We make toys and hobby goods and want to add a palm-sized folding camera quadcopter for beginners.
They will carry it in a coat pocket and fly it indoors or outside in calm, dry weather.

1. Volume: 200,000 a year.
2. Folded size: no more than 95 × 75 × 45 mm, rotors included. It folds and unfolds by hand, and must stay unfolded in flight.
3. Flying mass: no more than 80 g.
4. Endurance: 0.11 h of hover (about six and a half minutes) on one charge.
5. Supply: 3.7 V nominal, 30 W at full throttle reckoned at that voltage.
6. Lift: at least 1.3 times its own weight with the battery half spent.
7. Camera: tilts by hand from level to at least 80° down. Use the 6 × 6 mm camera module with 4.2 mm lens barrel that we already buy.
8. Video: use our Wi-Fi board, 28 × 15 × 0.8 mm, with two holes 23 mm apart and a 5 mm sensor lens that must see the ground.
9. The craft holds its height by itself and has two headlights.
10. Battery: changed without tools and charged outside the craft on our existing lead. Its keyed plug fits a 6.0 × 3.6 mm socket and has two 1 mm pins at 2.0 mm pitch, rated 9 A.
11. A broken blade can be replaced without opening the body.
12. Safety: EN 71-1 and EN 62115 apply. A blocked rotor must shut down by itself.
13. Factory cost: US$ 11, without handset and packaging.

We run a toolroom, a sheet-metal press shop, plastics moulding, die casting, wire forming, painting, pad printing and an electronics line. Our suppliers cover turned parts, extrusions, rubber, foam, fasteners, motors, cells and radio modules.

**Design reasoning**

## What the brief means in newtons and amperes

I estimate the flying mass at 60 g. Adding up the pieces one by one gives up to 69 g, so I size the drive for the heavier figure. Each rotor then carries 0.069 × 9.81 / 4 = 0.17 N in hover and needs 0.22 N for the 1.3 times lift.

A 500 mAh cell used to 85 % gives 0.11 h at 0.5 × 0.85 / 0.11 = 3.9 A. That current is the real limit, and it favours large, slow rotors.

## Four arms beside an 80 mm body

| Choice | Taken | Alternative | Why the alternative loses |
|---|---|---|---|
| Arm stowage | Front arms high, folding aft; rear arms low, folding forward | All on one level, end to end | 63 + 58 = 121 mm, over 95 |
| Motor | Lying in the arm, geared | Upright in the pod, direct | Rear stack is 20 + 1.05 + 7.3 = 28.4 mm instead of 22.7; the craft grows to 46 mm, over 45 |
| Rotor | 79 mm, folding blades | 79 mm, rigid | Reaches 39.5 mm aft of the stowed front axis: 115 mm long |
| | | 55 mm | Ideal hover power is 79/55 = 1.4 times as high |
| Motor type | Brushed | Brushless | 24 power switches instead of four; the cost aim rules it out |

The arms' seams lie 17.65 mm apart in height. Front hinges stand at x -18.3, y ±18.2, rear ones at x 21.6, y ±20.9. They swing 115° and 120°. Opened, front and rear rotor axes are 88 mm apart lengthwise, which leaves 9 mm between blade circles.

## Getting lift from a 7 mm motor

The motor is a 7 × 20 mm coreless type: 0.5 Ω and 0.6 mN m per ampere. A 7-tooth pinion drives a 26-tooth crown gear, 3.71 : 1, with an assumed 85 % efficiency.

- Hover: about 2.0 mN m at 8,000 rpm, so the motor gives 2.0 / (3.71 × 0.85) = 0.63 mN m.
- Needed for 1.3 times lift: torque follows thrust, so 2.6 mN m.
- Continuous: 1.4 A × 0.6 × 3.71 × 0.85 = 2.6 mN m.
- Peak: 1.9 A gives 3.6 mN m for seconds.
- At 3.7 V and 1.6 A a motor, each motor with its leads takes 1.6 × 0.555 V and the shared path 6.4 × 0.085 V, 1.4 V in all. The rotor reaches about 9,700 rpm, and (9,700/8,000)² = 1.5 times hover lift.

The winding loses 1.2² × 0.5 = 0.7 W in hover. Dry use allows open vents in the arm beside the can.

The steel rotor shaft runs in two bronze bushes, one in each arm half. Its collar carries a push on the hub to the lower bush, while the gear teeth keep 0.10 mm at the pinion's tips.

## Arms that stay open

Each root sits in a fork of the body, with a hollow trunnion above and a pin below. Peak lift of 0.30 N at 52.9 mm puts 16 mN m on a front hinge. Over 6.55 mm between the middles of trunnion and pin, that is 2.4 N on each.

A ridge on a sprung tongue drops into a notch at either end of the swing. The notches lie 4° past the stops, so the tongue keeps pressing the arm home. I estimate 12 mN m of hold against 3.6 mN m of rotor drag. Release takes about 3.4 N on the ridge: 3.4 × 11.2 / (5.7 × 1.3² / 6) = 24 MPa, plus an estimated 10 MPa from the ridge's side force. That is 34 MPa against a yield of about 40 for ABS, before the notch at the slit's ends and repeated folding are counted. The tongue also stays bent by 0.3 mm, at 12 MPa, and will relax. Its fatigue life and lasting hold must be worked out before release, and the tongue reshaped if either falls short.

## Blades that fold and can be changed

Two blades turn freely on posts 4.7 mm from the rotor axis, and spin throws them out. The hub is pressed on the shaft. A pin through its 1 mm centre hole pushes it off, and the blade screws underneath are then free.

## A body in layers

The belly holds the Wi-Fi board, whose lens looks through the floor. This rules out a battery hatch below, so the pack slides in from the tail above that board. The flight board stands on posts of the deck over the pack, under the canopy.

The pack's latch is a 13 × 1.4 mm tongue with a 0.9 mm hook. A ledge above the tongue lets one pinch release and draw the pack. The camera head turns on two axles in screwed cheeks. Rubber rings give friction, and a quarter collar in a half-round recess leaves 90° of travel.

## Pieces, materials and processes

At this volume moulds pay for nearly everything. Walls are mostly 0.95 to 1.05 mm.

| Piece | Material | Process and what it asks |
|---|---|---|
| Canopy, chassis, belly | ABS | Moulded; draft, stepped partings, one slide for canopy nose and lamp pockets |
| Arm halves, four uppers and four covers | ABS | Two-plate moulds; all openings face the mould's travel |
| Battery case and floor | ABS | Moulded, ultrasonically welded |
| Camera shell, back, cheeks | ABS | Moulded; shell parted through its axles |
| Hub, blades | PA6 | Moulded; tough when a blade strikes |
| Hub plates, buttons | ABS | Moulded; same shape on all four rotors |
| Pinion / crown gear | PA6 / acetal | Moulded; unlike plastics run together |
| Rotor shaft | Stainless 304 | Headed from wire, knurled |
| Bezel | Aluminium 5052-H32 | Stamped, anodised |
| Flight board | FR4 | Four-layer board, assembled |
| Barometer foam | Foam | Die-cut |

Bought: motors, bushes, cell, camera and Wi-Fi modules, connectors, lamps, friction rings and 36 thread-forming screws.

## Leads through moving hinges

Two 0.55 mm motor leads pass side by side through each trunnion's 1.4 mm bore. Rear leads then rise in a duct in the chassis wall, outside the battery's track. The duct passes leads but no plug, so their plugs are clipped on afterwards. The camera's flat cable has a loop behind the tilt axis. The lamp leads are long enough to lay the canopy beside the craft.

## Assembly and service

1. Build arms, rotors, camera head, battery, and canopy with lamps and foam as groups. Rear rotors go on their arms now.
2. Fit the battery plug and rear arms to the chassis, then screw on the belly with camera and Wi-Fi board.
3. Screw down the flight board, solder the battery leads, set in the front arms and plug in.
4. Screw on the canopy from below, press on the front rotors and slide in the battery.

The battery comes out first, as it covers two of the canopy's screws. Removing the canopy then frees the front arms, once their leads are unplugged. A rear arm also needs the belly off and the plug taken off its leads.

## Check against the brief

| Target | Verdict |
|---|---|
| 200,000 a year | Not shown: moulded and stamped pieces suit it, but cavities and press hours must be worked out, for 1.6 million blades a year among others |
| Folded 95 × 75 × 45 mm | Met: 85.3 × 64.7 × 40.4 mm, over grip, blades and hubs |
| Folds by hand, stays unfolded | Folding met by estimate: 25 mN m, about 0.5 N at the rotor axis, frees an arm; hold to be tested, also on aged tongues; 12 against 3.6 mN m |
| 80 g | Met by estimate: 60 g, at most 69 g; to be weighed |
| 0.11 h hover | To be tested: 0.5 × 0.85 / 3.8 A = 0.112 h, almost no reserve |
| 3.7 V, 30 W | Met at nominal: 8 A × 3.7 V = 29.6 W; a fresh cell at 4.2 V can exceed it |
| 1.3 times lift, half spent | To be tested; 1.5 worked out |
| Tilt to 80° | Met: 0 to 90° |
| Camera and Wi-Fi modules | Met: 6.06 mm seat and 4.3 mm barrel bore; screws 23 mm apart and a 5.3 mm window for the 5 mm lens |
| Height hold, headlights | Lamps fitted; barometer and ground sensor fitted, hold to be tested |
| Battery and lead | Met: no tools, same keyed plug; 8 A under its 9 A |
| Blade change | Met, with a puller pin and small screwdriver |
| Toy rules, blocked rotor | Missed while the rotors are unguarded, then to be tested; the controller is to cut all motors after 20 ms of excess current |
| US$ 11 | Not costed; brushed motors, moulded gears and shared hub pieces serve it, but bought parts, moulding and assembly time must be priced before release |

Weak spots I accept: slow rear-motor replacement, and 0.4 mm between a stowed rear hub and the canopy's rim. Endurance stays open: 0.112 h against 0.11 h leaves nothing for an ageing cell, so a larger one is needed even without guards.

I don't accept the unguarded rotors, which can cut a beginner's fingers or injure an eye: before release each needs a guard that folds, as a rigid ring round 79 mm is wider than the 75 mm allowed, and the pack a larger cell to carry the guards' mass for 0.11 h. Both must keep within the folded size, 80 g and 1.3 times lift, which is still to be shown; the table gives size, mass, hover time and lift without either. The model still lacks both the guards and the larger cell.

design.py (build123d, millimetres) builds the pieces and their assembly, and ends with product, the parts list, where each made piece names the folder of its shop programs. Its other words: bodies: what moves as one, the first standing still; joins: how the copies of a body hold; joints: a tree, each at 0 in the pose drawn; after: joints that move first; holds_by: the pair that keeps a setting, or hand, or load; stops: copies that meet at the end of a range; couples: gears, screws, belts and cables; followers: pushed along until they touch; cables: drawn only; order: each copy with the way it comes from, and how far; show: about six seconds of the product at work; comes_out: pulls right out; limbs: a latch, tab or flap that bends as part of its piece; yearly: how many are made in a year; spec: the ratings, loads, sizes and flows of such a product; drives: what moves each axis; tools: tool points with their payload; balances: it walks, flies, swims or balances. Part 1 of 3:

FILE: design.py
"""Palm-sized folding camera quadcopter, folded. The nose points to -x, the craft's left side is -y."""
from functools import cache
from itertools import count
from math import acos, cos, pi, radians, sin, tan

from build123d import *


ADD, CUT, KEEP = Mode.ADD, Mode.SUBTRACT, Mode.INTERSECT

# ---- Mouldings and screws
WALL, CANOPY_T, SKIN = 1.05, 1.0, 0.95  # of most mouldings; of the canopy; of chassis, belly, front covers and the pack's floor
RIB = 1.05
DRAFT = 1.0
PLAY = 0.15  # a side, between mouldings
SCREW_D, SCREW_L = 1.2, 4.0
PILOT_D, CLEAR_D, HEAD_ROOM_D = 0.95, 1.4, 2.9
BOSS_D, TOWER_D, HEAD_SEAT, SPIGOT, TIP_ROOM = 3.1, 5.1, 1.0, 0.6, 0.6
SMALL_D, SMALL_L, SMALL_PILOT_D, SMALL_CLEAR_D, SMALL_ROOM_D, SMALL_SINK = 1.0, 4.0, 0.8, 1.15, 2.05, 0.85  # screws of pods, hubs, camera and Wi-Fi module

# ---- Axes
ROTOR_Y = 20.9
FRONT_X, FRONT_Z, FRONT_OPEN = 34.5, 26.35, 115  # rotor axis, seam of the arm, swing
REAR_X, REAR_Z, REAR_OPEN = -25.15, 8.7, 120  # opened, the rotors centre within 3 of the centre of mass
TILT_X, TILT_Z, TILT_RANGE = -31.7, 14.45, 90

# ---- Arms: the rotor axis is the origin, the seam is z = 0, the root lies toward -x, the outer side is -y
ARM_HALF, ARM_EAVE, ARM_TOP, ARM_TOP_HALF = 4.7, 4.2, 6.3, 2.8
ARM_CHINE, ARM_BOTTOM, ARM_BOTTOM_HALF = -2.2, -3.35, 3.4
POD_R, POD_TOP_R, POD_CHINE, POD_BOTTOM_R = 7.0, 5.0, -2.6, 6.1
ROOT_TOP, ROOT_BOTTOM, STEP_SKEW, STEP_LEAN = 3.5, -1.3, 30, 15
PIVOT = {"front": (-52.8, 2.7), "rear": (-46.75, 0.0)}
ROOT_R = {"front": 3.4, "rear": ARM_HALF}
STEP_X = {"front": -45.1, "rear": -42.15}  # where the raised back ends on the outer side
CRANK_OUT = 31  # the front root's outer flank, degrees off the arm
CRANK_IN, ROOT_IN = -40, 6.9  # its inner flank, which makes room for the detent's tongue
VENT_X, VENT_PITCH, VENT_W, VENT_IN, VENTS = -18.6, 3.8, 1.8, 2.0, 3
WINDOW_X, WINDOW_W, WINDOW_Z = -11.2, 3.0, 4.7
SECTOR, SECTOR_R, SECTOR_Z = 100, 2.9, 3.5  # the opening over the gear
PEGS, PEG_D, PEG_H, LUG_D, LUG_H = [(7.5, 0.0), (-5.9, -5.2)], 2.1, 3.3, 3.0, 2.7  # bosses of the pod's two screws
POD_SCREWS = [(7.25, 0.0), (-5.75, -4.9)]  # toward the pod's wall, for plastic all round them
POD_TABS, POD_TAB_H = (-115, 0, 115), 0.9  # line up the two bushes
LEG_X, LEG_TOP_L, LEG_FOOT_L, LEG_HALF, LEG_WEB_X = -1.4, 7.6, 3.1, 2.75, 1.0
TRUNNION_D, TRUNNION_H, WIRE_BORE, PIN_D, PIN_L = 3.3, 1.7, 1.4, 2.8, 1.8
GAP_OVER, GAP_UNDER = 0.05, 0.25  # of a root in its fork, which the detent and the lift press upward
TONGUE_Y, RIDGE_ANGLE = {"front": -0.25, "rear": 0.0}, {"front": -15, "rear": 0}
TONGUE_FROM, TONGUE_TO, TONGUE_W, SLIT = 2.05, 14.0, 5.7, 0.6
# Folded or open, the tongue stays bent 0.3 and holds the arm on its stop with 12 mN m; the rotor's drag is 3.6 at most.
# The arm lets go at 25 mN m, when the tongue has given 0.6 at 3.4 N: 24 MPa from that, and 10 from the ridge's side force.
RIDGE_TO, RIDGE_H, RIDGE_CREST, RIDGE_FLANK, NOTCH_DEPTH, NOTCH_PAST = 3.7, 0.9, 0.3, 50, 0.55, 4
ARM_SCREW_X = -29.8  # its tower stands 0.7 behind the motor, whose can may be 0.5 over length

# ---- Drive: 720 coreless motor, 7 : 26 crown gearing, sintered bushes 1.5 x 3 x 1.5
MOTOR_D, MOTOR_L, MOTOR_X, MOTOR_Z, SPINDLE_D, SPINDLE_L = 7.0, 20.0, -6.4, 1.25, 0.8, 4.0
SADDLES, MOTOR_PLAY, MOTOR_STOP_Y = (-8.4, -24.6), 0.06, 2.45  # ribs round the can, which is bedded in silicone glue, and two before its face
MODULE, PINION_TEETH, GEAR_TEETH, SHIFT, ADDENDUM, PRESSURE = 0.4, 7, 26, 0.15, 0.9, 20
BACKLASH, TIP_CLEAR, ROOT_CLEAR = 0.07, 0.15, 0.1  # with the rotor down on its lower bush; lift adds the end float to both clearances
PINION_X, PINION_L = -6.0, 2.4
GEAR_R, GEAR_MID_R, GEAR_IN_R, GEAR_WEB, GEAR_HUB_D, GEAR_ROOM = 5.6, 5.1, 4.65, 0.85, 3.2, 0.35
TOE_TIP, TOE_ROOT = 0.26, 0.45  # a crown tooth's inner end, relieved for the pinion's tips
GEAR_HOLES, GEAR_HOLE_D, GEAR_HOLE_R = 6, 2.4, 3.25
SHAFT_D, SHAFT_FROM, SHAFT_TO, SHAFT_TIGHT = 1.5, -2.0, 12.2, 0.02  # straight knurls under gear and hub
SHAFT_END_D = 1.4  # so that the knurl for the hub passes through gear and bush
SHAFT_COLLAR_D, SHAFT_COLLAR_T = 2.4, 0.5  # takes a push on the hub to the lower bush, and a pull to the gear
BUSH_D, BUSH_L, BUSH_Z, END_FLOAT, BUSH_TIGHT = 3.0, 1.5, (-2.3, 4.25), 0.1, 0.04  # each bush is captive behind its shoulder
PINION_ROOT = MODULE * (PINION_TEETH / 2 - 1.25 + SHIFT)
PINION_TIP = MODULE * (PINION_TEETH / 2 + ADDENDUM + SHIFT)
GEAR_TIP_Z, GEAR_ROOT_Z = MOTOR_Z + PINION_ROOT + TIP_CLEAR, MOTOR_Z + PINION_TIP + ROOT_CLEAR
SHAFT_COLLAR_Z = BUSH_Z[0] + BUSH_L
GEAR_FOOT = SHAFT_COLLAR_Z + SHAFT_COLLAR_T

# ---- Rotors, in the arm's heights
HUB_SPAN, HUB_R, HUB_TOP, HUB_T, HUB_FOOT, HUB_POST_D = 4.7, 3.0, 14.0, 1.2, 6.7, 3.2
HUB_DIMPLE_D, HUB_DIMPLE = 2.8, 1.2
HUB_DIMPLE_CONE = 0.6  # the height of its conical floor, which leaves a full wall between top plate and post
PULLER_D = 1.0  # the hole in the dimple's floor, down to the shaft's end
PLATE_Z, PLATE_T, BUTTON_Z, BUTTON_T, BUTTON_D = 8.7, 1.15, 7.4, 1.0, 5.0
BLADE_PIN_D, BLADE_PLAY = 2.5, 0.1
BLADE_ROOT_R, BLADE_HEEL = 2.3, 3.6
BLADE_PLAN = [(0.6, -2.1, 0), (11.2, -6.8, 1.2), (34.5, -1.9, 1.2), (34.7, 4.8, 0.8), (3.6, 4.8, 1.5), (0.3, 2.1, 0)]
BLADE_CHORD = (5.3, -1.0, -7.3)  # leading side, middle, trailing side
BLADE_ROWS = [(-4.0, 12.2, 12.25, 11.8), (3.6, 12.3, 11.9, 9.75), (11.2, 12.35, 11.05, 7.3), (18.8, 12.3, 10.8, 6.5),
              (26.4, 12.25, 10.55, 5.75), (34.0, 12.2, 10.3, 5.0), (41.6, 12.15, 10.05, 4.25)]  # span, then the back's heights
BLADE_T = (0.5, 0.85, 0.55)  # edges thick enough to fill
INNER_BLADE = {"front": 6, "rear": 10}  # degrees outward, as stowed
BLADE_NEST, BLADE_HEEL_STOP = 11, (199.5, 188)  # degrees at which the blades nest, and at which each one's heel meets the hub's post

# ---- Canopy; outlines are (x, y, corner radius) on the right side, from nose to tail
DECK_Z, DECK_T = 23.1, 1.0
CANOPY_PLAN = [(-45.0, 13.0, 1.0), (-26.0, 20.0, 20.0), (-13.2, 21.35, 2.0), (-5.4, 15.5, 1.5), (14.0, 15.2, 200.0), (39.2, 13.4, 3.0)]
ROOF_ROWS = [(-47.0, 32.5, 0.15), (-41.0, 33.6, 0.25), (-29.0, 35.1, 0.45), (-17.0, 35.8, 0.6), (-5.0, 36.0, 0.65),
             (7.0, 35.85, 0.65), (19.0, 35.15, 0.65), (31.0, 34.0, 0.6), (43.0, 32.2, 0.5)]  # x, crease height, crown
CREASE_Y, FACET_SLOPE, EAVE_W, EAVE_H = 10.3, 0.24, 1.3, 0.95
NOSE_X, NOSE_Y, NOSE_Z, NOSE_LEAN, BROW_R = -41.3, 10.7, 33.4, 6.2, 0.5
CORNER_ANGLE, CORNER_LEAN = 43, 8.6  # the headlights' facets
CHIN_Z, CHIN_TOP_Y, CHIN_FOOT_Y, CHIN_END = 25.6, 7.35, 10.3, -31.0  # the channel over the camera
PANEL_Z, PANEL_W, PANEL_H, PANEL_DEPTH = 29.3, 17.0, 4.0, 0.6  # the recessed strip in the nose
POCKET_Y, POCKET_Z, POCKET_W, POCKET_H, POCKET_DEPTH, POCKET_PAD, POCKET_SLANT = 14.05, 27.8, 5.6, 6.8, 4.3, 1.0, 25  # a headlight's pocket
LAMP_X, LAMP_Y, LAMP_Z, LAMP_HOLE = -30.0, 13.7, 27.5, 3.1  # seat of a 3 mm LED with its 3.8 flange
BAY_X, BAY_END = -26.45, -2.2  # the opening for a front arm
TIE_X, TIE_Z = -20.3, 32.5  # a rib across the roof, from hinge to hinge
KEY_X, KEY_D, KEY_SLIT, KEY_NECK, KEY_ROOT = 8.2, 7.4, 0.5, 4.4, 2.0  # the power key
SWITCH_X, KEY_GAP = 10.7, 0.2  # its plunger, near the tongue's tip
SYMBOL_D, SYMBOL_W, SYMBOL_Z = 4.8, 0.7, 36.15
TOWERS = [(-19.0, 7.0, 30.0), (34.0, 7.0, 28.0)]  # x, y, where the canopy's boss meets the chassis's tower

# ---- Chassis and belly
SEAM_Z, BAY_Z = REAR_Z + ROOT_TOP + GAP_OVER, FRONT_Z + ROOT_TOP + GAP_OVER
LIP_Z, EAR_Z, EAR_BOTTOM = FRONT_Z + ROOT_BOTTOM - GAP_UNDER, REAR_Z + ROOT_BOTTOM - GAP_UNDER, 4.6
BREAST_X, BREAST_Y, WAIST_X, WAIST_Y, HIP_Y, TAIL_X, TAIL_Y = -24.3, 11.5, 10.0, 13.6, 14.05, 38.1, 12.45
SHOULDER_PLAN = [(11.4, 13.1, 0), (20.8, 23.9, 3.5), (27.1, 23.9, 1.8), (34.3, 12.3, 0)]
SHOULDER_Z, SHOULDER_EDGE = 16.4, 0.8
MOULDING_X, MOULDING_L, MOULDING_Z, MOULDING_Y = 26.0, 14.0, 17.6, 14.45  # the step over a rear shoulder
BELLY_Z, FEET, FOOT_D = 4.0, [(-9.5, 7.2), (30.5, 7.2)], 2.6
JAW_X, JAW_Z, JAW_SLOPE = -29.6, 10.1, 0.66  # the belly's sloping front
LEDGE_Z, LEDGE_IN, LEDGE_TOP_X = 11.0, 7.8, -28.45  # the ledges under the camera's cheeks
BELLY_SCREWS = [(-14.5, 7.2, SPIGOT), (28.2, 16.2, 2 * SPIGOT)]  # x, y, how far the boss enters the tower
RAIL_X, RAIL_Y, SILL_Z = 14.0, 9.7, 11.1  # the battery's track
PIN_PAD_R, PIN_PAD_LEAN = 2.5, 25  # the floor under a front arm's pin, which ties the lip round it
BELLY_VENTS, VENT_SLOT_W, VENT_SLOT_L = (-4.5, -1.5, 7.5, 10.5, 18.5, 21.5, 24.5, 27.5), 1.9, 17.5  # air for Wi-Fi module and cell
DECK_VENTS = [[(-2.0, 2.9), (-6.0, 2.9), (-6.0, 10.2), (9.0, 10.2)], [(22.5, 2.9), (30.0, 2.9), (30.0, 10.2), (12.4, 10.2)]]  # right halves; air for the board

# ---- Camera: the tilt axis is the origin
HEAD_W, HEAD_H, HEAD_R = 15.2, 12.6, 2.6
HEAD_NOSE, HEAD_FRONT, HEAD_BROW, HEAD_SEAM, HEAD_BACK = -7.7, -7.1, -4.8, 1.9, 4.2
BEZEL_W, BEZEL_H, BEZEL_R, BEZEL_BAND, BEZEL_T = 11.6, 9.6, 2.1, 0.9, 0.3
LENS_D, LENS_RIM_D, LENS_X, LENS_DOME = 4.2, 5.4, -6.5, 5.0
AXLE_D, AXLE_END, RING_CORD, RING_SQUEEZE, RING_DEPTH = 3.5, 11.3, 1.0, 0.2, 1.85
COLLAR_R, COLLAR_T = 3.5, 1.0  # the tilt's stop: a quarter collar in a half-round recess
SENSOR_W, SENSOR_X, HEAD_SCREW_Y = 6.0, -3.6, 5.3
SENSOR_RIB_Y, SENSOR_PLAY, SENSOR_GRIP = 2.3, 0.03, 1.4  # four ribs hold the module level within 0.7 degrees
CHEEK_Y, CHEEK_D, CHEEK_RIM, CHEEK_T, CHEEK_FACE_D = 7.8, 9.2, 2.2, 4.8, 5.4
SLEEVE_X, SLEEVE_Y, SLEEVE_D = -26.8, 9.7, 3.1  # a cheek's screw boss

# ---- Battery (752035 cell) and boards
PACK_X, PACK_END, PACK_W, PACK_H, PACK_WALL = -6.5, 39.2, 22.8, 11.85, WALL  # takes a cell of 20.5 x 39
PACK_Z, TRACK_Y = SILL_Z + 0.05, PACK_W / 2 + PLAY
CELL_L, CELL_W, CELL_H, CELL_LIFT, CELL_PLAY = 38.0, 20.0, 7.5, 1.85, 0.6  # room under the cell for the latch, at each end, and 0.5 over it to swell
PACK_NOSE = (5.0, 3.6)  # length and width of the bevels that lead the pack in
CELL_RIBS = (1.5, 12.0)
# 3.7 N under the pad frees the hook; 0.35 later the tongue meets the case, at 25 MPa and 0.4 short of the cell.
LATCH_ROOT, LATCH_END, LATCH_W, LATCH_T, LATCH_SLIT, LATCH_HOOK, LATCH_STOP, LATCH_LIFT = 23.0, 44.0, 13.0, 1.4, 1.0, 0.9, 1.6, 5.2
GRIP_T, GRIP_RISE = 1.2, 1.6  # the ribbed ledge over the pad: a pinch frees the hook and draws the pack
PLUG_W, PLUG_H, PLUG_L, PLUG_PITCH, PLUG_PIN = 6.0, 3.6, 4.4, 2.0, 1.0  # 1 mm pins at 2.0 mm pitch
PLUG_WAIST, PLUG_GROOVE, FLANGE_W, FLANGE_T, PLUG_KEY_W, PLUG_KEY_H = 4.6, 1.2, 7.6, 1.0, 1.5, 0.8  # flanges take the mating force, and the key leads the pins
PLUG_Z, BULKHEAD_X, BUTTRESS_Y = PACK_Z + SKIN + PLUG_H / 2, PACK_X - FLANGE_T - PLUG_GROOVE / 2, 6.5
BOARD_X, BOARD_Z, BOARD_L, BOARD_W, BOARD_T, BOARD_R = 8.0, 28.6, 46.0, 25.0, 0.8, 1.5
BOARD_SCREWS = [(-13.0, 0.0), (17.5, 0.0)]  # from the board's middle
BOARD_REST_Y = 6.0  # posts under the board, on both sides of the switch
SWITCH_H = 1.6  # Omron B3U-1000P, which closes after 0.15
BAROMETER, FOAM_W, FOAM_T, FOAM_PAD_Z = (6.0, -3.5), 3.6, 4.5, 34.4
WAY_PITCH, SOCKET_BACK, SOCKET_FRONT, SOCKET_SIDE, SOCKET_H, SOCKET_WALL, MATED_H = 1.2, 2.0, 2.5, 1.5, 1.4, 0.4, 1.6  # Molex Pico-EZmate
SOCKET_TIGHT = 0.03
SOCKETS = {  # from the board's middle: x, y, the way that the leads leave, and their number
    "M1": (-12.4, -9.45, -90, 2), "M2": (-12.4, 9.45, 90, 2), "M3": (10.2, -9.45, -90, 2), "M4": (10.2, 9.45, 90, 2),
    "J2": (-19.6, -6.3, 180, 3), "J4": (-19.6, 6.9, 180, 4)}
WIFI_X, WIFI_Z, WIFI_L, WIFI_W, WIFI_T, WIFI_HOLE_X, FLOW_D = 3.0, 8.7, 28.0, 15.0, 0.8, 11.5, 5.0
HATCH_X, HATCH_L, HATCH_W = -16.0, 13.0, 7.6  # cable way in the deck
DUCT_X, DUCT_L, DUCT_Y, DUCT_W = 16.2, 4.4, 13.05, 1.1  # the rear motors' leads rise in the wall, outside the battery's track

FRONT_PIVOT = (FRONT_X + PIVOT["front"][0], ROTOR_Y - PIVOT["front"][1])
REAR_PIVOT = (REAR_X - PIVOT["rear"][0], ROTOR_Y - PIVOT["rear"][1])


# ---- Sketches and features that many pieces share

def lean(height, taper=DRAFT):
    return abs(height) * tan(radians(taper))


def toward(at, length, angle):
    return at[0] + length * cos(radians(angle)), at[1] + length * sin(radians(angle))


def both_sides(half):
    """A symmetric outline from its right half."""
    return [(x, -y, r) for x, y, r in half] + half[::-1]


def pairs(points):
    return [(x, side * y, *rest) for x, y, *rest in points for side in (-1, 1)]


def rectangle(x0, x1, y0, y1, r=0.0):
    return [(x0, y0, r), (x1, y0, r), (x1, y1, r), (x0, y1, r)]


def rim(corners, inset=0.0, z=0.0):
    """The wire through corners (x, y, radius), moved inward by inset; z is a height or a function of x and y."""
    points = [Vector(x, y) for x, y, _ in corners]
    sense = 1 if sum(a.cross(b).Z for a, b in zip(points, points[1:] + points[:1])) > 0 else -1
    lift = lambda p: Vector(p.X, p.Y, z(p.X, p.Y) if callable(z) else z)
    bends = []
    for k, (point, (_, _, r)) in enumerate(zip(points, corners)):
        come, go = (point - points[k - 1]).normalized(), (points[(k + 1) % len(points)] - point).normalized()
        turn, convex = acos(come.dot(go)), 1 if come.cross(go).Z * sense > 0 else -1
        inward = (go - come).normalized()
        point += inward * (convex * inset / cos(turn / 2))
        r = max(r - convex * inset, 0.25) if r else 0
        bends.append([lift(p) for p in (point - come * r * tan(turn / 2), point + inward * r * (1 / cos(turn / 2) - 1), point + go * r * tan(turn / 2))])
    edges = []
    for (start, middle, end), (onward, _, _) in zip(bends, bends[1:] + bends[:1]):
        edges += [Edge.make_three_point_arc(start, middle, end)] if (end - start).length > 1e-5 else []
        edges += [Edge.make_line(end, onward)] if (onward - end).length > 1e-5 else []
    return Wire(edges)


def sketch(corners, inset=0.0, z=0.0, on=Plane.XY):
    return on * Face(rim(corners, inset, z))


def block(corners, z0, z1, inset=0.0, taper=DRAFT, mode=ADD, on=Plane.XY):
    """Extrudes an outline from z0 to z1; it narrows toward z1 by the taper."""
    way = on.z_dir * (1 if z1 > z0 else -1)
    solid = Solid.extrude(sketch(corners, inset, z0, on), way * abs(z1 - z0))
    if taper:
        solid = solid.draft([f for f in solid.faces() if abs(f.normal_at().dot(way)) < 0.5], Plane(on.origin + on.z_dir * z0, z_dir=way), taper)
    add(solid, mode=mode)
    return solid


def turned(profile, at=(0, 0), mode=ADD, on=Plane.XY):
    """Revolves a profile of (radius, z) about the upright through at."""
    plane = on.shift_origin(on.from_local_coords((at[0], at[1], 0)))
    face = plane * Face(Wire.make_polygon([(r, 0, z) for r, z in profile]))
    return revolve(face, Axis(plane.origin, plane.z_dir), mode=mode)


def post(at, d, z0, z1, taper=DRAFT, tip=0.0, mode=ADD, on=Plane.XY):
    """A round boss of diameter d at z0, narrowing toward z1, where tip is its lead-in chamfer."""
    r, way = d / 2 - lean(z1 - z0, taper), 1 if z1 > z0 else -1
    end = [(r, z1 - way * tip), (r - tip, z1)] if tip else [(r, z1)]
    return turned([(0, z0), (d / 2, z0), *end, (0, z1)], at, mode, on)


def bore(at, d, z0, z1, taper=0.0, mouth=0.0, on=Plane.XY):
    """A hole that opens at z0, where mouth is its lead-in chamfer."""
    way = 1 if z1 > z0 else -1
    start = [(d / 2 + mouth, z0), (d / 2, z0 + way * mouth)] if mouth else [(d / 2, z0)]
    return turned([(0, z0), *start, (d / 2 - lean(z1 - z0, taper), z1), (0, z1)], at, CUT, on)


def screw_boss(at, z0, z1, depth=SCREW_L - HEAD_SEAT + TIP_ROOM, on=Plane.XY, pilot=PILOT_D):
    """A boss whose free end at z0 takes a thread-forming screw; its foot is at z1."""
    post(at, BOSS_D - PILOT_D + pilot + 2 * lean(z1 - z0, 0.6), z1, z0, 0.6, on=on)
    bore(at, pilot, z0, z0 + (depth if z1 > z0 else -depth), mouth=0.2, on=on)


def screw_tower(at, outside, inside, top, spigot=0.0):
    """A hollow tower from a floor up to top, with a screw's head sunk in it from below; the other piece's boss enters it by the spigot."""
    seat = top - spigot - HEAD_SEAT
    post(at, TOWER_D + 2 * lean(top - inside, 0.6), inside, top, 0.6)
    bore(at, HEAD_ROOM_D + 2 * lean(seat - outside, 0.6), outside, seat, 0.6)
    bore(at, CLEAR_D, seat, top)
    if spigot:
        bore(at, BOSS_D + PLAY, top, top - spigot, mouth=0.15)


def small_well(at, outside, inside):
    """The sunk seat of a small screw that is driven from below."""
    bore(at, SMALL_ROOM_D, outside - 1, outside + SMALL_SINK)
    bore(at, SMALL_CLEAR_D, outside + SMALL_SINK, inside)


def small_pilot(at, outside, inside):
    bore(at, SMALL_PILOT_D, inside, outside + SMALL_SINK + SMALL_L + TIP_ROOM, mouth=0.15)


def hinge_socket(at, z0, z1, gate):
    """The ring that takes a right arm's trunnion from below; the motor's leads leave it by a gate, toward that angle."""
    post(at, TRUNNION_D + 0.2 + 2 * RIB, z1, z0, 0.6)
    bore(at, TRUNNION_D + 0.2, z0, z1, mouth=0.2)
    block(rectangle(-WIRE_BORE / 2, WIRE_BORE / 2, z0, z1), 0, TRUNNION_D - 0.4, taper=0, mode=CUT, on=radial(at, 0, gate))


def radial(at, z, angle):
    """A plane across the ray that leaves at toward angle; its y is up."""
    return Plane((at[0], at[1], z), x_dir=(*toward((0, 0), 1, angle + 90), 0), z_dir=(*toward((0, 0), 1, angle), 0))


def vee(depth):
    """Section of the detent's ridge and of its notches."""
    root, tip = RIDGE_CREST / 2 + lean(depth, 90 - RIDGE_FLANK), RIDGE_CREST / 2
    return [(-root, 0, 0), (-tip, -depth, 0), (tip, -depth, 0), (root, 0, 0)]


def other_hand(part):
    with BuildPart() as twin:
        mirror(part, about=Plane.XZ)
    return twin.part


def mirror_right_half():
    split(bisect_by=Plane.XZ, keep=Keep.BOTTOM)
    mirror(about=Plane.XZ)


def hinge_ear(at, top, bottom, folded, swing):
    """The hole for an arm's pin, and two V notches: each lies past its stop."""
    past = NOTCH_PAST if swing > 0 else -NOTCH_PAST
    bore(at, PIN_D + 0.2, top, bottom, mouth=0.15)
    for angle in (folded - past, folded + swing + past):
        block(vee(NOTCH_DEPTH), 0, RIDGE_TO + 0.4, taper=0, mode=CUT, on=radial(at, top, angle))


ALONG_X = Plane.YZ  # sketches of (y, z), extruded along x
ALONG_Y = Plane.XZ  # sketches of (x, z), extruded along -y


# ---- Canopy

def roof_z(x, y):
    """Height of the roof's side facets."""
    (x0, z0, _), (x1, z1, _) = next((a, b) for a, b in zip(ROOF_ROWS, ROOF_ROWS[1:]) if x <= b[0])
    return z0 + (z1 - z0) * (x - x0) / (x1 - x0) - FACET_SLOPE * max(abs(y) - CREASE_Y, 0)


@cache
def roof(drop=0.0):
    """All that lies under the roof: a crowned middle between two creases, and a facet on each side."""
    sections = []
    for x, crease, crown in ROOF_ROWS:
        z, edge = crease - drop, crease - drop - FACET_SLOPE * (25 - CREASE_Y)
        sides = Wire.make_polygon([(x, CREASE_Y, z), (x, 25, edge), (x, 25, 15), (x, -25, 15), (x, -25, edge), (x, -CREASE_Y, z)], close=False)
        sections.append(Wire([*sides.edges(), Edge.make_three_point_arc((x, -CREASE_Y, z), (x, 0, z + crown), (x, CREASE_Y, z))]))
    return Solid.make_loft(sections)


def nose_plan(back=0.0):
    """The nose and the headlights' facets at the canopy's rim, set back along x."""
    front, slant = NOSE_X + lean(NOSE_Z - DECK_Z, NOSE_LEAN), tan(radians(90 - CORNER_ANGLE))
    corner = NOSE_X + lean(NOSE_Z - DECK_Z, CORNER_LEAN) / sin(radians(CORNER_ANGLE))
    return both_sides([(front + back, NOSE_Y + (front - corner) / slant, 1.5), (corner + back + (26 - NOSE_Y) * slant, 26, 0), (45, 26, 0)])


def facet_x(y, z):
    """Where the right headlight's facet lies."""
    return NOSE_X + (y - NOSE_Y) / tan(radians(CORNER_ANGLE)) + (NOSE_Z - z) * tan(radians(CORNER_LEAN)) / sin(radians(CORNER_ANGLE))


@cache
def nose(back=0.0, corner=1.5):
    """All that lies behind the nose and the facets, which lean forward."""
    with BuildPart() as behind:
        block([(x, y, 0) for x, y, _ in nose_plan(back)], DECK_Z, 40, taper=0)
        for angle, way in ((NOSE_LEAN, (-1, 0)), *((CORNER_LEAN, toward((0, 0), 1, 180 + side * (90 - CORNER_ANGLE))) for side in (-1, 1))):
            draft(max(behind.faces(), key=lambda f: f.normal_at().dot(Vector(way))), Plane.XY.offset(DECK_Z), -angle)
        if corner:
            fillet(behind.edges().filter_by(lambda e: e.center().X < NOSE_X + back + 2 and DECK_Z + 1 < e.center().Z < 39), corner)
    return behind.part


@cache
def canopy_skin(inset=0.0):
    """The canopy as a solid; with an inset, the room inside it."""
    plan, foot = both_sides(CANOPY_PLAN), DECK_Z - (1 if inset else 0)
    eave = lambda x, y: roof_z(x, y) - EAVE_H + FACET_SLOPE * (EAVE_W - inset) - 0.75 * inset
    rise = lambda x, y: eave(x, y) + 2.2 * (EAVE_H / EAVE_W - FACET_SLOPE)
    with BuildPart() as skin:
        add(Solid.make_loft([rim(plan, inset, foot), rim(plan, inset + 0.17, eave), rim(plan, inset + 2.37, rise), rim(plan, inset + 2.37, 40)], ruled=True))
        add(roof(inset), mode=KEEP)
        if inset:
            block(nose_plan(PANEL_DEPTH / 2), foot, 40, inset, mode=KEEP)
        else:
            add(nose(corner=0), mode=KEEP)
            fillet(skin.edges().filter_by(lambda e: all(v.X < CHIN_END and v.Z > NOSE_Z - 3 for v in e.vertices())), BROW_R)
            add(nose(), mode=KEEP)
    return skin.part


@cache
def arm_bays():
    """The openings in the canopy's sides for the front arms."""
    with BuildPart() as bays:
        block(rectangle(BAY_X, BAY_END, 13.8, 25), DECK_Z - 1, BAY_Z, -0.1, 0.8)
        mirror(about=Plane.XZ)
    return bays.part


@cache
def chin_channel(grow=0.0):
    """The channel under the nose, over the camera."""
    flank = (CHIN_FOOT_Y - CHIN_TOP_Y) / (CHIN_Z - DECK_Z)
    with BuildPart() as channel:
        block([(-CHIN_FOOT_Y - flank, DECK_Z - 1, 0), (CHIN_FOOT_Y + flank, DECK_Z - 1, 0), (CHIN_TOP_Y, CHIN_Z, 0), (-CHIN_TOP_Y, CHIN_Z, 0)], -60, CHIN_END + 3, -grow, 0, on=ALONG_X)
        block([(CHIN_END + 2, DECK_Z - 1, 0), (CHIN_END + 6, DECK_Z - 1, 0), (CHIN_END + 6, DECK_Z + 5, 0), (CHIN_END - 10, DECK_Z + 5, 0)], -20, 20, grow, 0, CUT, ALONG_Y)
    return channel.part


@cache
def lamp_housing():
    """The walls round the right headlight's pocket and the seat of its LED, inside the canopy."""
    with BuildPart() as housing:
        block(rectangle(-43, LAMP_X - 0.1, POCKET_Y - POCKET_W / 2 - WALL - 0.2, 22), 36, DECK_Z, -0.14, 0.6)
        block(nose_plan(POCKET_DEPTH + 1.2), DECK_Z, 37, taper=0.6, mode=CUT)
        block(rectangle(LAMP_X - 5, LAMP_X - 0.1, LAMP_Y - 2.5, LAMP_Y + 2.5), 36, LAMP_Z - 2.6, -0.14, 0.6)
    return housing.part


@cache
def lamp_pocket():
    """The right headlight's pocket, with a chamfered pad on its floor and the hole for the LED."""
    y0, y1, z0, z1 = POCKET_Y - POCKET_W / 2, POCKET_Y + POCKET_W / 2, POCKET_Z - POCKET_H / 2, POCKET_Z + POCKET_H / 2
    mouth = [(y0 - 0.2, z0, 1.5), (y1, z0, 1.5), (y1, z1 - 1.5, 1.8), (y0 + 0.2, z1 + 0.3, 1.5)]
    with BuildPart() as pad:
        loft([sketch(mouth, inset, lambda y, z: facet_x(y, z) + depth, ALONG_X) for depth, inset in ((POCKET_DEPTH + 0.2, 0.15), (POCKET_DEPTH - POCKET_PAD, 0.95))], ruled=True)
    with BuildPart() as pocket:
        block(mouth, -43, LAMP_X - WALL - 0.1, -0.1, on=ALONG_X)
        edge = (facet_x(y1, POCKET_Z) - 0.3, y1)  # the outer side slants inward, so that its wall thickens soon
        block([(*edge, 0), (*toward(edge, 4, -POCKET_SLANT), 0), (*toward(edge, 4, POCKET_SLANT), 0)], z0 - 1, z1 + 1, taper=0, mode=CUT)
        add([nose(POCKET_DEPTH), pad.part], mode=CUT)
        post((LAMP_Y, LAMP_Z), LAMP_HOLE + 0.15, -38, LAMP_X + 0.2, 0.5, on=ALONG_X)
    return pocket.part


@cache
def key_slit():
    """The slit that frees the power key as a tongue: its plunger goes 0.35 and closes SW1, at about 4.5 N and 22 MPa."""
    with BuildPart() as slit:
        post((KEY_X, 0), KEY_D + 2 * KEY_SLIT, 34, 38, 0)
        block(rectangle(KEY_ROOT, KEY_X, -KEY_NECK / 2 - KEY_SLIT, KEY_NECK / 2 + KEY_SLIT), 34, 38, taper=0)
        block(rectangle(KEY_ROOT, KEY_X, -KEY_NECK / 2, KEY_NECK / 2), 34, 38, taper=0, mode=CUT)
        bore((KEY_X, 0), KEY_D, 34, 38)
    return slit.part


@cache
def make_canopy():
    with BuildPart() as fittings:
        add(lamp_housing())
        for x, y, z in TOWERS:
            screw_boss((x, y), z, 37)
        block(rectangle(BAY_X + 1.5, FRONT_PIVOT[0] - 1.5, FRONT_PIVOT[1] - 1.3, 22), 35, BAY_Z, taper=0.6)  # backs the stop of the open arm
        block(rectangle(LAMP_X - 1, BAY_X + 2, FRONT_PIVOT[1] - 1.3, FRONT_PIVOT[1] + 0.2), 35, BAY_Z, taper=0.6)  # ties it to the headlight's housing
        block([(LAMP_X - 1, LAMP_Y + 2.1, 0), (BAY_X - 0.1, FRONT_PIVOT[1] - 0.4, 0), (BAY_X - 0.1, 22, 0), (LAMP_X - 1, 22, 0)], 35, DECK_Z, -0.15, 0.6)  # thickens the stop's wall
        block(rectangle(TIE_X - RIB / 2, TIE_X + RIB / 2, 0, FRONT_PIVOT[1] - 1.5), 37, TIE_Z, -0.05, 0.6)
        hinge_socket(FRONT_PIVOT, BAY_Z, 35, 0)  # the gate looks aft, as lift and landing press the trunnion inboard
        mirror(about=Plane.XZ)
        block(rectangle(CANOPY_PLAN[-1][0] - WALL - 0.02, 45, -15, 15), DECK_Z, 37, taper=-1)  # the tail wall, which takes the gate, is thicker
        post((KEY_X, 0), KEY_D - 0.6, 37, SYMBOL_Z - CANOPY_T - 0.15)
        post((SWITCH_X, 0), 2.0, 37, BOARD_Z + BOARD_T + SWITCH_H + KEY_GAP)
        post((BOARD_X + BAROMETER[0], BAROMETER[1]), FOAM_W, 37, FOAM_PAD_Z)
        bore((BOARD_X + BAROMETER[0], BAROMETER[1]), FOAM_W - 2 * RIB, FOAM_PAD_Z, 37)
    with BuildPart() as symbol:
        turned([(SYMBOL_D / 2 - SYMBOL_W, 34), (SYMBOL_D / 2, 34), (SYMBOL_D / 2, 38), (SYMBOL_D / 2 - SYMBOL_W, 38)], (KEY_X, 0))
        block(rectangle(KEY_X - SYMBOL_D, KEY_X, -1.1, 1.1), 34, 38, taper=0, mode=CUT)
        block(rectangle(KEY_X - SYMBOL_D / 2 - 0.5, KEY_X, -SYMBOL_W / 2, SYMBOL_W / 2), 34, 38, taper=0)
        block([(0, 33, 0), (16, 33, 0), (16, SYMBOL_Z - 0.3, 0), (0, SYMBOL_Z + 0.3, 0)], -5, 5, taper=0, mode=CUT, on=ALONG_Y)
    with BuildPart() as panel:
        block(rectangle(-PANEL_W / 2, PANEL_W / 2, PANEL_Z - PANEL_H / 2, PANEL_Z + PANEL_H / 2, 1.3), -42, -39, -0.1, 5, on=ALONG_X)
        add(nose(PANEL_DEPTH), mode=CUT)
    with BuildPart() as room:
        add(canopy_skin(CANOPY_T))
        add(fittings.part, mode=CUT)
    with BuildPart() as canopy:
        add(canopy_skin())
        add(room.part, mode=CUT)
        add([arm_bays(), chin_channel(), lamp_pocket(), lamp_pocket().mirror(Plane.XZ), panel.part, key_slit(), symbol.part], mode=CUT)
        for at in pairs([FRONT_PIVOT]):
            bore(at, TRUNNION_D + 0.2, FRONT_Z, FRONT_Z + ROOT_TOP + TRUNNION_H + 0.3)
    return canopy.part


# ---- Chassis

BREAST_PLAN = both_sides([(BREAST_X, BREAST_Y, 1.5), (WAIST_X + 2, WAIST_Y, 0)])
HIP_PLAN = both_sides([(WAIST_X, HIP_Y, 0), (TAIL_X, TAIL_Y, 2.0)])
TUNNEL_PLAN = both_sides([(BREAST_X + 0.15, BREAST_Y - 0.15, 1.5), (WAIST_X - 1.5, WAIST_Y - 0.35, 3), (WAIST_X + 1.5, TRACK_Y + SKIN, 3), (TAIL_X, TRACK_Y + SKIN, 0)])
SHOULDER_ROOM = [(10.0, TRACK_Y, 0), *SHOULDER_PLAN[1:3], (34.8, TRACK_Y, 0)]
DUCT_PLAN = rectangle(DUCT_X - DUCT_L / 2, DUCT_X + DUCT_L / 2, DUCT_Y - DUCT_W / 2, DUCT_Y + DUCT_W / 2, 0.4)
DUCT_TOP = DECK_Z - 0.05
WAIST_STEP = [(-60, SEAM_Z - 1, 0), (WAIST_X + 0.7, SEAM_Z - 1, 0), (WAIST_X + 0.1, DECK_Z + DECK_T / 2, 0), (-60, DECK_Z + DECK_T / 2, 0)]
DOOR_PLAN = both_sides([(TAIL_X - 3, TRACK_Y - 0.1, 0), (TAIL_X + 3, TRACK_Y + 0.5, 0)])  # flares, to lead the pack in


@cache
def battery_door():
    with BuildPart() as door:
        block(DOOR_PLAN, SEAM_Z - 1, DECK_Z, taper=0.6)
    return door.part


@cache
def make_chassis():
    top, ceiling = DECK_Z + DECK_T, SHOULDER_Z - SKIN
    lamp_y = POCKET_Y - POCKET_W / 2 - WALL - 0.2 - PLAY
    with BuildPart() as deck:
        block(both_sides(CANOPY_PLAN), DECK_Z, top, CANOPY_T + PLAY, 0)
        add(chin_channel(SKIN))
        block(nose_plan(PANEL_DEPTH / 2), DECK_Z, 30, CANOPY_T + PLAY + 0.05, 0, KEEP)
        block(rectangle(WAIST_X + 0.1, 50, -30, 30), DECK_Z, top, taper=0, mode=CUT)
        block(both_sides([(WAIST_X, HIP_Y - 0.13, 0), (WAIST_X + 1, HIP_Y - 0.3, 0)]), DECK_Z, top, taper=0)  # runs on into the hip's roof
        block([(-45, lamp_y, 0), (-33.9, lamp_y, 0), (BAY_X + 0.2, 17.4, 0), (BAY_X + 0.2, 25, 0), (-45, 25, 0)], DECK_Z, 30, taper=0, mode=CUT)  # room for the headlight
        add(chin_channel(), mode=CUT)
    with BuildPart() as lip:
        block(both_sides(CANOPY_PLAN), DECK_Z, LIP_Z, taper=0)
        block(rectangle(BAY_X, BAY_END, 13.4, 30), DECK_Z, LIP_Z, PLAY, 0, KEEP)
        block(rectangle(-7.0, -4.0, ROTOR_Y - ROOT_IN - 1.3, ROTOR_Y - ROOT_IN), DECK_Z + DECK_T, FRONT_Z + 0.6, taper=0)  # stop of the folded arm
        x, y = FRONT_PIVOT
        block([(x - PIN_PAD_R, BREAST_Y - 0.5, 0), (x + PIN_PAD_R, BREAST_Y - 0.5, 0), (x + PIN_PAD_R, y + PIN_PAD_R, PIN_PAD_R - 0.2), (x - PIN_PAD_R, y + PIN_PAD_R, PIN_PAD_R - 0.2)],
              DECK_Z, DECK_Z - SKIN, taper=PIN_PAD_LEAN)
    with BuildPart() as shoulder:
        block(SHOULDER_PLAN, SEAM_Z, SHOULDER_Z)
        fillet(shoulder.faces().sort_by(Axis.Z)[-1].edges().filter_by(lambda e: e.center().Y > HIP_Y), SHOULDER_EDGE)
    with BuildPart() as tunnel:
        block(HIP_PLAN, SEAM_Z, top, taper=0.6)
        block(WAIST_STEP, -30, 30, taper=0, mode=CUT, on=ALONG_Y)
        block(rectangle(MOULDING_X - MOULDING_L / 2, MOULDING_X + MOULDING_L / 2, 0, MOULDING_Y, 1.0), SHOULDER_Z - 1, MOULDING_Z, taper=8)
        block(BREAST_PLAN, DECK_Z, SEAM_Z, taper=0.6)
        add(shoulder.part)
        block(DUCT_PLAN, SHOULDER_Z - 1, DUCT_TOP, -SKIN - 0.05, 0.6)
        block(TUNNEL_PLAN, SEAM_Z, DECK_Z, SKIN, 0.6, CUT)
        block(SHOULDER_ROOM, SEAM_Z, ceiling, SKIN, mode=CUT)
        block(DUCT_PLAN, ceiling, DUCT_TOP, taper=0.55, mode=CUT)
        block(rectangle(DUCT_X - DUCT_L / 2, DUCT_X + DUCT_L / 2, DUCT_Y - DUCT_W / 2, HIP_Y + 1), DUCT_TOP, top, taper=0, mode=CUT)
        add(battery_door(), mode=CUT)
    with BuildPart() as socket:
        hinge_socket(REAR_PIVOT, SEAM_Z, ceiling, -90)
        block(SHOULDER_PLAN, SEAM_Z, SHOULDER_Z, 0.3, mode=KEEP)
    with BuildPart() as below:
        for (x, y, spigot), foot in zip(BELLY_SCREWS, (DECK_Z, ceiling)):
            screw_boss((x, y), SEAM_Z - spigot, foot)
        # a bulkhead, over whose notch the battery plug's groove slides, and a buttress that stops the pack and leans on the screw's boss
        block(rectangle(BULKHEAD_X - RIB / 2, BULKHEAD_X + RIB / 2, -BUTTRESS_Y, BUTTRESS_Y), DECK_Z, SEAM_Z + 0.3, -0.04, 0.55)
        block(rectangle(BULKHEAD_X - 1, BULKHEAD_X + 1, -PLUG_WAIST / 2, PLUG_WAIST / 2), SEAM_Z, PLUG_Z + PLUG_H / 2, -0.07, 0.6, CUT)
        block(rectangle(BELLY_SCREWS[0][0] + 1.1, PACK_X, BUTTRESS_Y - RIB / 2, BUTTRESS_Y + RIB / 2), DECK_Z, SEAM_Z + 0.3, -0.04, 0.55)
    with BuildPart() as chassis:
        add([deck.part, lip.part, tunnel.part, socket.part, below.part])
        hinge_ear(FRONT_PIVOT, LIP_Z, DECK_Z, -RIDGE_ANGLE["front"], FRONT_OPEN)
        bore(REAR_PIVOT, TRUNNION_D + 0.2, SEAM_Z, SEAM_Z + TRUNNION_H + 0.15, mouth=0.2)
        for x, y, z in TOWERS:
            screw_tower((x, y), DECK_Z, top, z)
        post((SWITCH_X, BOARD_REST_Y), 1.8, top, BOARD_Z)
        for outline in DECK_VENTS:
            block(both_sides([(x, y, 0.8) for x, y in outline]), DECK_Z, top, taper=0, mode=CUT)
        block(rectangle(HATCH_X - HATCH_L / 2, HATCH_X + HATCH_L / 2, -HATCH_W / 2, HATCH_W / 2, 0.8), DECK_Z, top, taper=0, mode=CUT)
        mirror_right_half()
        for x, y in BOARD_SCREWS:
            screw_boss((BOARD_X + x, y), BOARD_Z, top, SCREW_L - BOARD_T + TIP_ROOM)
    return chassis.part


# ---- Belly

BELLY_PLAN = both_sides([(BREAST_X + 0.1, BREAST_Y - 0.05, 2.0), (WAIST_X + 2, WAIST_Y + 0.1, 30), (TAIL_X + 0.1, TAIL_Y + 0.1, 2.0)])


def under_jaw(lift=0.0):
    """Side view of what lies under the belly's sloping front."""
    z = lambda x: JAW_Z + lift - JAW_SLOPE * (x - JAW_X)
    return [(-32, z(-32), 0), (-32, z(-12), 0), (-12, z(-12), 0)]


@cache
def belly_room(inset):
    with BuildPart() as room:
        block(BELLY_PLAN, SEAM_Z + 1, BELLY_Z + inset, inset + 0.02, 0.6)
        chamfer(room.faces().sort_by(Axis.Z)[0].edges(), 0.2)
        block(under_jaw(inset * 1.2), -30, 30, taper=0, mode=CUT, on=ALONG_Y)
    return room.part


@cache
def make_belly():
    floor, way = BELLY_Z + SKIN, 180 - REAR_OPEN
    flank = [toward(toward(REAR_PIVOT, ARM_HALF + out, way - 90), along, way) for out, along in ((0, 6), (0, 1.5), (2.2, -1), (4.2, 1), (4.2, 6))]
    with BuildPart() as stop:  # of the open arm: a buttress that leans on the screw's tower
        block([(x, y, 0) for x, y in flank], EAR_BOTTOM + 0.5, SEAM_Z - 0.3, -0.04, 0.6)
        block(SHOULDER_PLAN, EAR_BOTTOM, SEAM_Z, 0.1, 0.6, KEEP)
    with BuildPart() as tray:
        block(SHOULDER_PLAN, EAR_Z, EAR_BOTTOM + WALL, SKIN)
        bore(REAR_PIVOT, 2 * RIDGE_TO + 1.0, EAR_Z, EAR_BOTTOM)
    with BuildPart() as ear:
        block(SHOULDER_PLAN, EAR_Z, EAR_BOTTOM)
        add(tray.part, mode=CUT)
        hinge_ear(REAR_PIVOT, EAR_Z, EAR_BOTTOM, 180, -REAR_OPEN)
        add(stop.part)
    with BuildPart() as ledge:  # carries a camera cheek, and stops the folded rear pod
        block(rectangle(JAW_X - 1, BREAST_X + 0.8, LEDGE_IN, ROTOR_Y - POD_R), EAR_Z - 2, LEDGE_Z, -0.04, 0.8)
        block([(JAW_X, JAW_Z, 0), (LEDGE_TOP_X, LEDGE_Z, 0), (-32, LEDGE_Z, 0), (-32, JAW_Z, 0)], -30, 30, taper=0, mode=CUT, on=ALONG_Y)
    with BuildPart() as belly:
        block(BELLY_PLAN, EAR_Z, BELLY_Z, taper=0.8)
        chamfer(belly.faces().sort_by(Axis.Z)[0].edges(), 0.5)
        block(BELLY_PLAN, EAR_Z, SEAM_Z, taper=0.8)
        add([ear.part, ledge.part])
        block(under_jaw(), -30, 30, taper=0, mode=CUT, on=ALONG_Y)
        add(belly_room(SKIN), mode=CUT)
        block(rectangle(RAIL_X, TAIL_X - 0.5, RAIL_Y - RIB / 2, RAIL_Y + RIB / 2), floor, SILL_Z, taper=0.6)
        block(DOOR_PLAN, SILL_Z, SEAM_Z, -PLAY, 0, CUT)
        block(rectangle(TAIL_X - 2, TAIL_X + 1, -LATCH_W / 2, LATCH_W / 2), SILL_Z + SKIN - LATCH_T, SILL_Z, -0.4, 0, CUT)  # way of the battery's latch
        for (x, y, spigot), outside in zip(BELLY_SCREWS, (BELLY_Z, EAR_BOTTOM)):
            screw_tower((x, y), outside, outside + 0.5, SEAM_Z, spigot)
        for x, y, _ in TOWERS:
            bore((x, y), HEAD_ROOM_D, BELLY_Z, EAR_Z)  # way to the canopy's screws
        bore((SLEEVE_X, SLEEVE_Y), HEAD_ROOM_D, EAR_Z - 1, LEDGE_Z - HEAD_SEAT)
        block(rectangle(SLEEVE_X - 1.2, SLEEVE_X + 1.2, LEDGE_IN - 0.5, SLEEVE_Y), EAR_Z - 1, LEDGE_Z - HEAD_SEAT, taper=0, mode=CUT)
        bore((SLEEVE_X, SLEEVE_Y), CLEAR_D, LEDGE_Z - HEAD_SEAT, LEDGE_Z)
        for at in FEET:
            post(at, FOOT_D, BELLY_Z, 0, 5, tip=0.3)
        for x in BELLY_VENTS:
            block(rectangle(x - VENT_SLOT_W / 2, x + VENT_SLOT_W / 2, -VENT_SLOT_L / 2, VENT_SLOT_L / 2, 0.8), BELLY_Z, floor, taper=0, mode=CUT)
        block(rectangle(BREAST_X - 1, BREAST_X + 2, -2.6, 2.6), SEAM_Z, SEAM_Z - 1.2, taper=0, mode=CUT)  # way of the camera's flat cable
        mirror_right_half()
        for x in (-WIFI_HOLE_X, WIFI_HOLE_X):
            screw_boss((WIFI_X + x, 0), WIFI_Z, floor, SMALL_L - WIFI_T + TIP_ROOM, pilot=SMALL_PILOT_D)
        bore((WIFI_X, 0), FLOW_D + 2 * PLAY, floor, BELLY_Z, mouth=0.2)  # window of the optical flow lens
    return belly.part


# ---- Arms

def root_plan(kind):
    (x, y), r, end = PIVOT[kind], ROOT_R[kind], STEP_X[kind] + 8
    if kind == "rear":
        return [(end, -ARM_HALF, 0), (end, ARM_HALF, 0), (x - r, ARM_HALF, r), (x - r, -ARM_HALF, r)]
    inner, outer = 90 - CRANK_IN, 270 - CRANK_OUT
    quarter = (outer - inner) / 4
    a, b = toward((x, y), r, inner), toward((x, y), r, outer)
    nose = [(*toward((x, y), r / cos(radians(quarter)), angle), r) for angle in (inner + quarter, outer - quarter)]
    return [(end, -ARM_HALF, 0), (end, ROOT_IN, 0), (a[0] + (a[1] - ROOT_IN) / tan(radians(CRANK_IN)), ROOT_IN, 3), *nose,
            (b[0] + (b[1] + ARM_HALF) / tan(radians(CRANK_OUT)), -ARM_HALF, 8)]


@cache
def arm_skin(kind, side, inset=0.0):
    """The upper (side 1) or lower (-1) half of an arm as a solid; with an inset, the room inside it."""
    bar, pod, root = ((ARM_EAVE, ARM_TOP, ARM_TOP_HALF), (ARM_EAVE, POD_TOP_R), ROOT_TOP) if side > 0 else ((ARM_CHINE, ARM_BOTTOM, ARM_BOTTOM_HALF), (POD_CHINE, POD_BOTTOM_R), ROOT_BOTTOM)
    eave, ridge, ridge_half = bar[0] - side * 0.38 * inset, bar[1] - side * inset, bar[2] - 0.45 * inset
    pod_eave, half, r = pod[0] - side * 0.42 * inset, ARM_HALF - inset, POD_R - inset
    step = STEP_X[kind] + inset / cos(radians(STEP_SKEW))
    with BuildPart() as skin:
        block([(-half, 0, 0), (half, 0, 0), (half - lean(eave), eave, 0), (ridge_half, ridge, 0), (-ridge_half, ridge, 0), (-half + lean(eave), eave, 0)], 0, step - 3, taper=0, on=ALONG_X)
        block([(step - lean(2, STEP_SKEW), -ARM_HALF - 2, 0), (step + lean(2 * ARM_HALF + 2, STEP_SKEW), ARM_HALF + 2, 0), (-70, ARM_HALF + 2, 0), (-70, -ARM_HALF - 2, 0)], side * 7, 0, -lean(side * 7 - root, STEP_LEAN), STEP_LEAN, CUT)
        turned([(0, 0), (r, 0), (r - lean(pod_eave), pod_eave), (pod[1] - 0.46 * inset, ridge), (0, ridge)])
        if side > 0 or not inset:
            block(root_plan(kind), 0, root - side * inset, inset)
    return skin.part

@cache
def arm_openings(side):
    """Vents of the motor, and in the upper half the window and the opening over the gear."""
    eave, far = (ARM_EAVE - 0.25, 8) if side > 0 else (ARM_CHINE + 0.45, -5)
    with BuildPart() as openings:
        for k in range(VENTS):
            x = VENT_X + (k - (VENTS - 1) / 2) * VENT_PITCH
            for way in (-1, 1):
                block(rectangle(x - VENT_W / 2, x + VENT_W / 2, way * (VENT_IN + (side < 0) * 0.6), way * 6), eave, far, taper=0)
        if side > 0:
            block(rectangle(WINDOW_X - WINDOW_W / 2, WINDOW_X + WINDOW_W / 2, -6, 6), WINDOW_Z, far, taper=0)
            face = Rot(0, 0, -SECTOR / 2) * Face(Wire.make_polygon([(SECTOR_R, 0, SECTOR_Z), (8, 0, SECTOR_Z), (8, 0, far), (SECTOR_R, 0, far)]))
            revolve(face, Axis.Z, SECTOR)
    return openings.part


def motor_seat():
    post((0, MOTOR_Z), MOTOR_D + MOTOR_PLAY, MOTOR_X, MOTOR_X - MOTOR_L, 0, mode=CUT, on=ALONG_X)


@cache
def arm(kind):
    """The upper half of an arm."""
    ceiling, bush = ARM_TOP - WALL, BUSH_Z[1]
    with BuildPart() as inside:
        post((0, 0), 2 * SECTOR_R, ceiling + 0.4, bush + 0.2, 0)
        block([(-1.2, 0, 0), (*toward((-1.2, 0), 12, -SECTOR / 2), 0), (*toward((-1.2, 0), 12, SECTOR / 2), 0)], ceiling + 0.4, bush + 0.2, taper=0)
        for x in SADDLES:
            block(rectangle(x - RIB / 2, x + RIB / 2, -5, 5), ceiling + 0.4, MOTOR_Z + 1.2, taper=0)
        motor_seat()
        for way in (-1, 1):  # the motor's face is pushed against these
            block(rectangle(MOTOR_X, MOTOR_X + RIB, way * MOTOR_STOP_Y, way * 5), ceiling + 0.4, MOTOR_Z - 0.6, -0.04, 0.55)
        bore((0, 0), 2 * (GEAR_R + GEAR_ROOM), 0, bush + 0.2)
        add(arm_skin(kind, 1, WALL / 2), mode=KEEP)
    with BuildPart() as shell:
        add(arm_skin(kind, 1))
        for at in PEGS:
            post(at, PEG_D, 0, PEG_H, tip=0.15)
        post(PIVOT[kind], TRUNNION_D, ROOT_TOP, ROOT_TOP + TRUNNION_H, 0, tip=0.2)
        add(arm_skin(kind, 1, WALL), mode=CUT)
        add(inside.part)
        add(arm_openings(1), mode=CUT)
        screw_boss((ARM_SCREW_X, 0), -SPIGOT, ceiling + 0.4)
        for at in POD_SCREWS:
            small_pilot(at, -LUG_H, 0)
        bore((0, 0), BUSH_D - BUSH_TIGHT, bush + 0.2, bush + BUSH_L, mouth=0.2)
        bore((0, 0), SHAFT_D + 0.8, bush + BUSH_L, ARM_TOP)
        bore(PIVOT[kind], WIRE_BORE, ROOT_TOP - WALL, ROOT_TOP + TRUNNION_H, mouth=0.3)
    return shell.part


def tongue_plane(kind):
    return Plane((PIVOT[kind][0], PIVOT[kind][1] + TONGUE_Y[kind], 0))


@cache
def cover(kind):
    """The lower half of an arm, with the detent's tongue, and at the front the leg."""
    wall = SKIN if kind == "front" else WALL
    floor, bush, on, wide = ARM_BOTTOM + wall, BUSH_Z[0], tongue_plane(kind), TONGUE_W / 2 + SLIT
    with BuildPart() as inside:
        post((0, 0), BUSH_D + 2 * WALL, floor - 0.4, bush + BUSH_L - 0.1, 0)
        for x in SADDLES:
            block(rectangle(x - RIB / 2, x + RIB / 2, -5, 5), floor - 0.4, 0, taper=0)
        motor_seat()
        block(rectangle(0, TONGUE_TO + WALL, -8, 8), floor - 0.4, 0, taper=0, on=on)
        add(arm_skin(kind, -1, WALL / 2), mode=KEEP)
    with BuildPart() as shell:
        add(arm_skin(kind, -1))
        for at in PEGS:
            post(at, LUG_D, 0, -LUG_H, tip=0.1)
        add(arm_skin(kind, -1, wall), mode=CUT)
        add(inside.part)
        add(arm_openings(-1), mode=CUT)
        for at in POD_SCREWS:
            small_well(at, -LUG_H, 0)
        for angle in POD_TABS:
            inner, outer = POD_R - WALL - RIB, POD_R - WALL - 0.05
            block([(inner, floor - 0.4, 0), (outer + 0.4, floor - 0.4, 0), (outer + 0.4, 0, 0), (outer, 0, 0), (outer, POD_TAB_H - 0.3, 0), (outer - 0.3, POD_TAB_H, 0), (inner, POD_TAB_H, 0)],
                  -RIB / 2, RIB / 2, taper=0, on=radial((0, 0), 0, angle - 90))
        bore((0, 0), BUSH_D - BUSH_TIGHT, bush + BUSH_L - 0.1, bush, mouth=0.2)
        screw_tower((ARM_SCREW_X, 0), ARM_BOTTOM, floor, 0, SPIGOT)
        # detent: a wide tongue, freed by a slit with round ends, with a ridge under its tip
        block(rectangle(TONGUE_FROM, TONGUE_TO, -wide, wide), ARM_BOTTOM, ROOT_BOTTOM, taper=0, mode=CUT, on=on)
        block(rectangle(TONGUE_FROM, TONGUE_TO, -wide - 1, wide + 1), ARM_BOTTOM, ARM_CHINE - 0.4, taper=0, mode=CUT, on=on)
        block(vee(RIDGE_H), TONGUE_FROM - SLIT / 3, RIDGE_TO, taper=0, on=radial(PIVOT[kind], ROOT_BOTTOM, RIDGE_ANGLE[kind]))
        end = 0.45 * SLIT
        block([(TONGUE_FROM - SLIT, -wide, SLIT), (TONGUE_TO, -wide, end), (TONGUE_TO, SLIT - wide, end), (TONGUE_FROM, SLIT - wide, SLIT),
               (TONGUE_FROM, wide - SLIT, SLIT), (TONGUE_TO, wide - SLIT, end), (TONGUE_TO, wide, end), (TONGUE_FROM - SLIT, wide, SLIT)], ARM_BOTTOM, 0, taper=0, mode=CUT, on=on)
        post(PIVOT[kind], PIN_D, ROOT_BOTTOM, ROOT_BOTTOM - PIN_L, 0, tip=0.25)
        if kind == "front":
            foot, slim = -FRONT_Z, lean(FRONT_Z + ARM_BOTTOM, 0.55)
            for y in (-LEG_HALF + RIB / 2, LEG_HALF - RIB / 2):
                loft([sketch(rectangle(LEG_X - slim, LEG_X + LEG_TOP_L, y - RIB / 2 - slim, y + RIB / 2 + slim, 0.3), z=ARM_BOTTOM + 0.5),
                      sketch(rectangle(LEG_X, LEG_X + LEG_FOOT_L, y - RIB / 2, y + RIB / 2, 0.3), z=foot + 0.4),
                      sketch(rectangle(LEG_X + 0.3, LEG_X + LEG_FOOT_L - 0.3, y - RIB / 2 + 0.1, y + RIB / 2 - 0.1, 0.3), z=foot)], ruled=True)
            block(rectangle(LEG_WEB_X - RIB / 2, LEG_WEB_X + RIB / 2, -LEG_HALF + 0.6, LEG_HALF - 0.6), ARM_BOTTOM, foot + 0.6, -slim, 0.55)
    return shell.part


def make_front_arm_left():
    return arm("front")


def make_front_arm_right():
    return other_hand(arm("front"))


def make_rear_arm_left():
    return other_hand(arm("rear"))


def make_rear_arm_right():
    return arm("rear")


def make_front_cover_left():
    return cover("front")


def make_front_cover_right():
    return other_hand(cover("front"))


def make_rear_cover_left():
    return other_hand(cover("rear"))


def make_rear_cover_right():
    return cover("rear")


# ---- Drive

def tooth_angle(r):
    """Half the angle that a pinion tooth takes up at radius r, and its pressure angle there."""
    base, involute = MODULE * PINION_TEETH / 2 * cos(radians(PRESSURE)), lambda a: tan(a) - a
    pressure = acos(min(base / r, 1))
    return (pi / 2 + 2 * SHIFT * tan(radians(PRESSURE))) / PINION_TEETH + involute(radians(PRESSURE)) - involute(pressure), pressure


def make_pinion():
    base = MODULE * PINION_TEETH / 2 * cos(radians(PRESSURE))
    radii = (PINION_ROOT, base, (base + PINION_TIP) / 2, PINION_TIP)
    flank = [(r * cos(tooth_angle(r)[0]), r * sin(tooth_angle(r)[0])) for r in radii]
    back = [(x, -y) for x, y in flank]
    with BuildPart() as pinion:
        with BuildSketch(mode=Mode.PRIVATE) as tooth:
            with BuildLine():
                Polyline(back[1], back[0], (PINION_ROOT / 2, 0), flank[0], flank[1])
                ThreePointArc(*flank[1:])
                Line(flank[-1], back[-1])
                ThreePointArc(*back[1:])
            make_face()
        with BuildSketch():
            Circle(PINION_ROOT)
            with PolarLocations(0, PINION_TEETH):
                add(tooth.sketch)
        extrude(amount=PINION_L)
        bore((0, 0), SPINDLE_D - SHAFT_TIGHT, 0, PINION_L, mouth=0.15)
    return pinion.part


def crown_section(r, tip, root):
    return sketch([(-tip / 2, GEAR_TIP_Z, 0), (tip / 2, GEAR_TIP_Z, 0), (root / 2, GEAR_ROOT_Z, 0), (-root / 2, GEAR_ROOT_Z, 0)], z=r, on=ALONG_X)


def crown_tooth(r):
    """Section of a crown tooth at radius r: the rack that rolls on the pinion there."""
    rolling = r * PINION_TEETH / GEAR_TEETH
    angle, pressure = tooth_angle(rolling)
    width = lambda z: 2 * (pi * r / GEAR_TEETH - rolling * angle + (z - MOTOR_Z - rolling) * tan(pressure)) - BACKLASH
    return crown_section(r, width(GEAR_TIP_Z), width(GEAR_ROOT_Z))
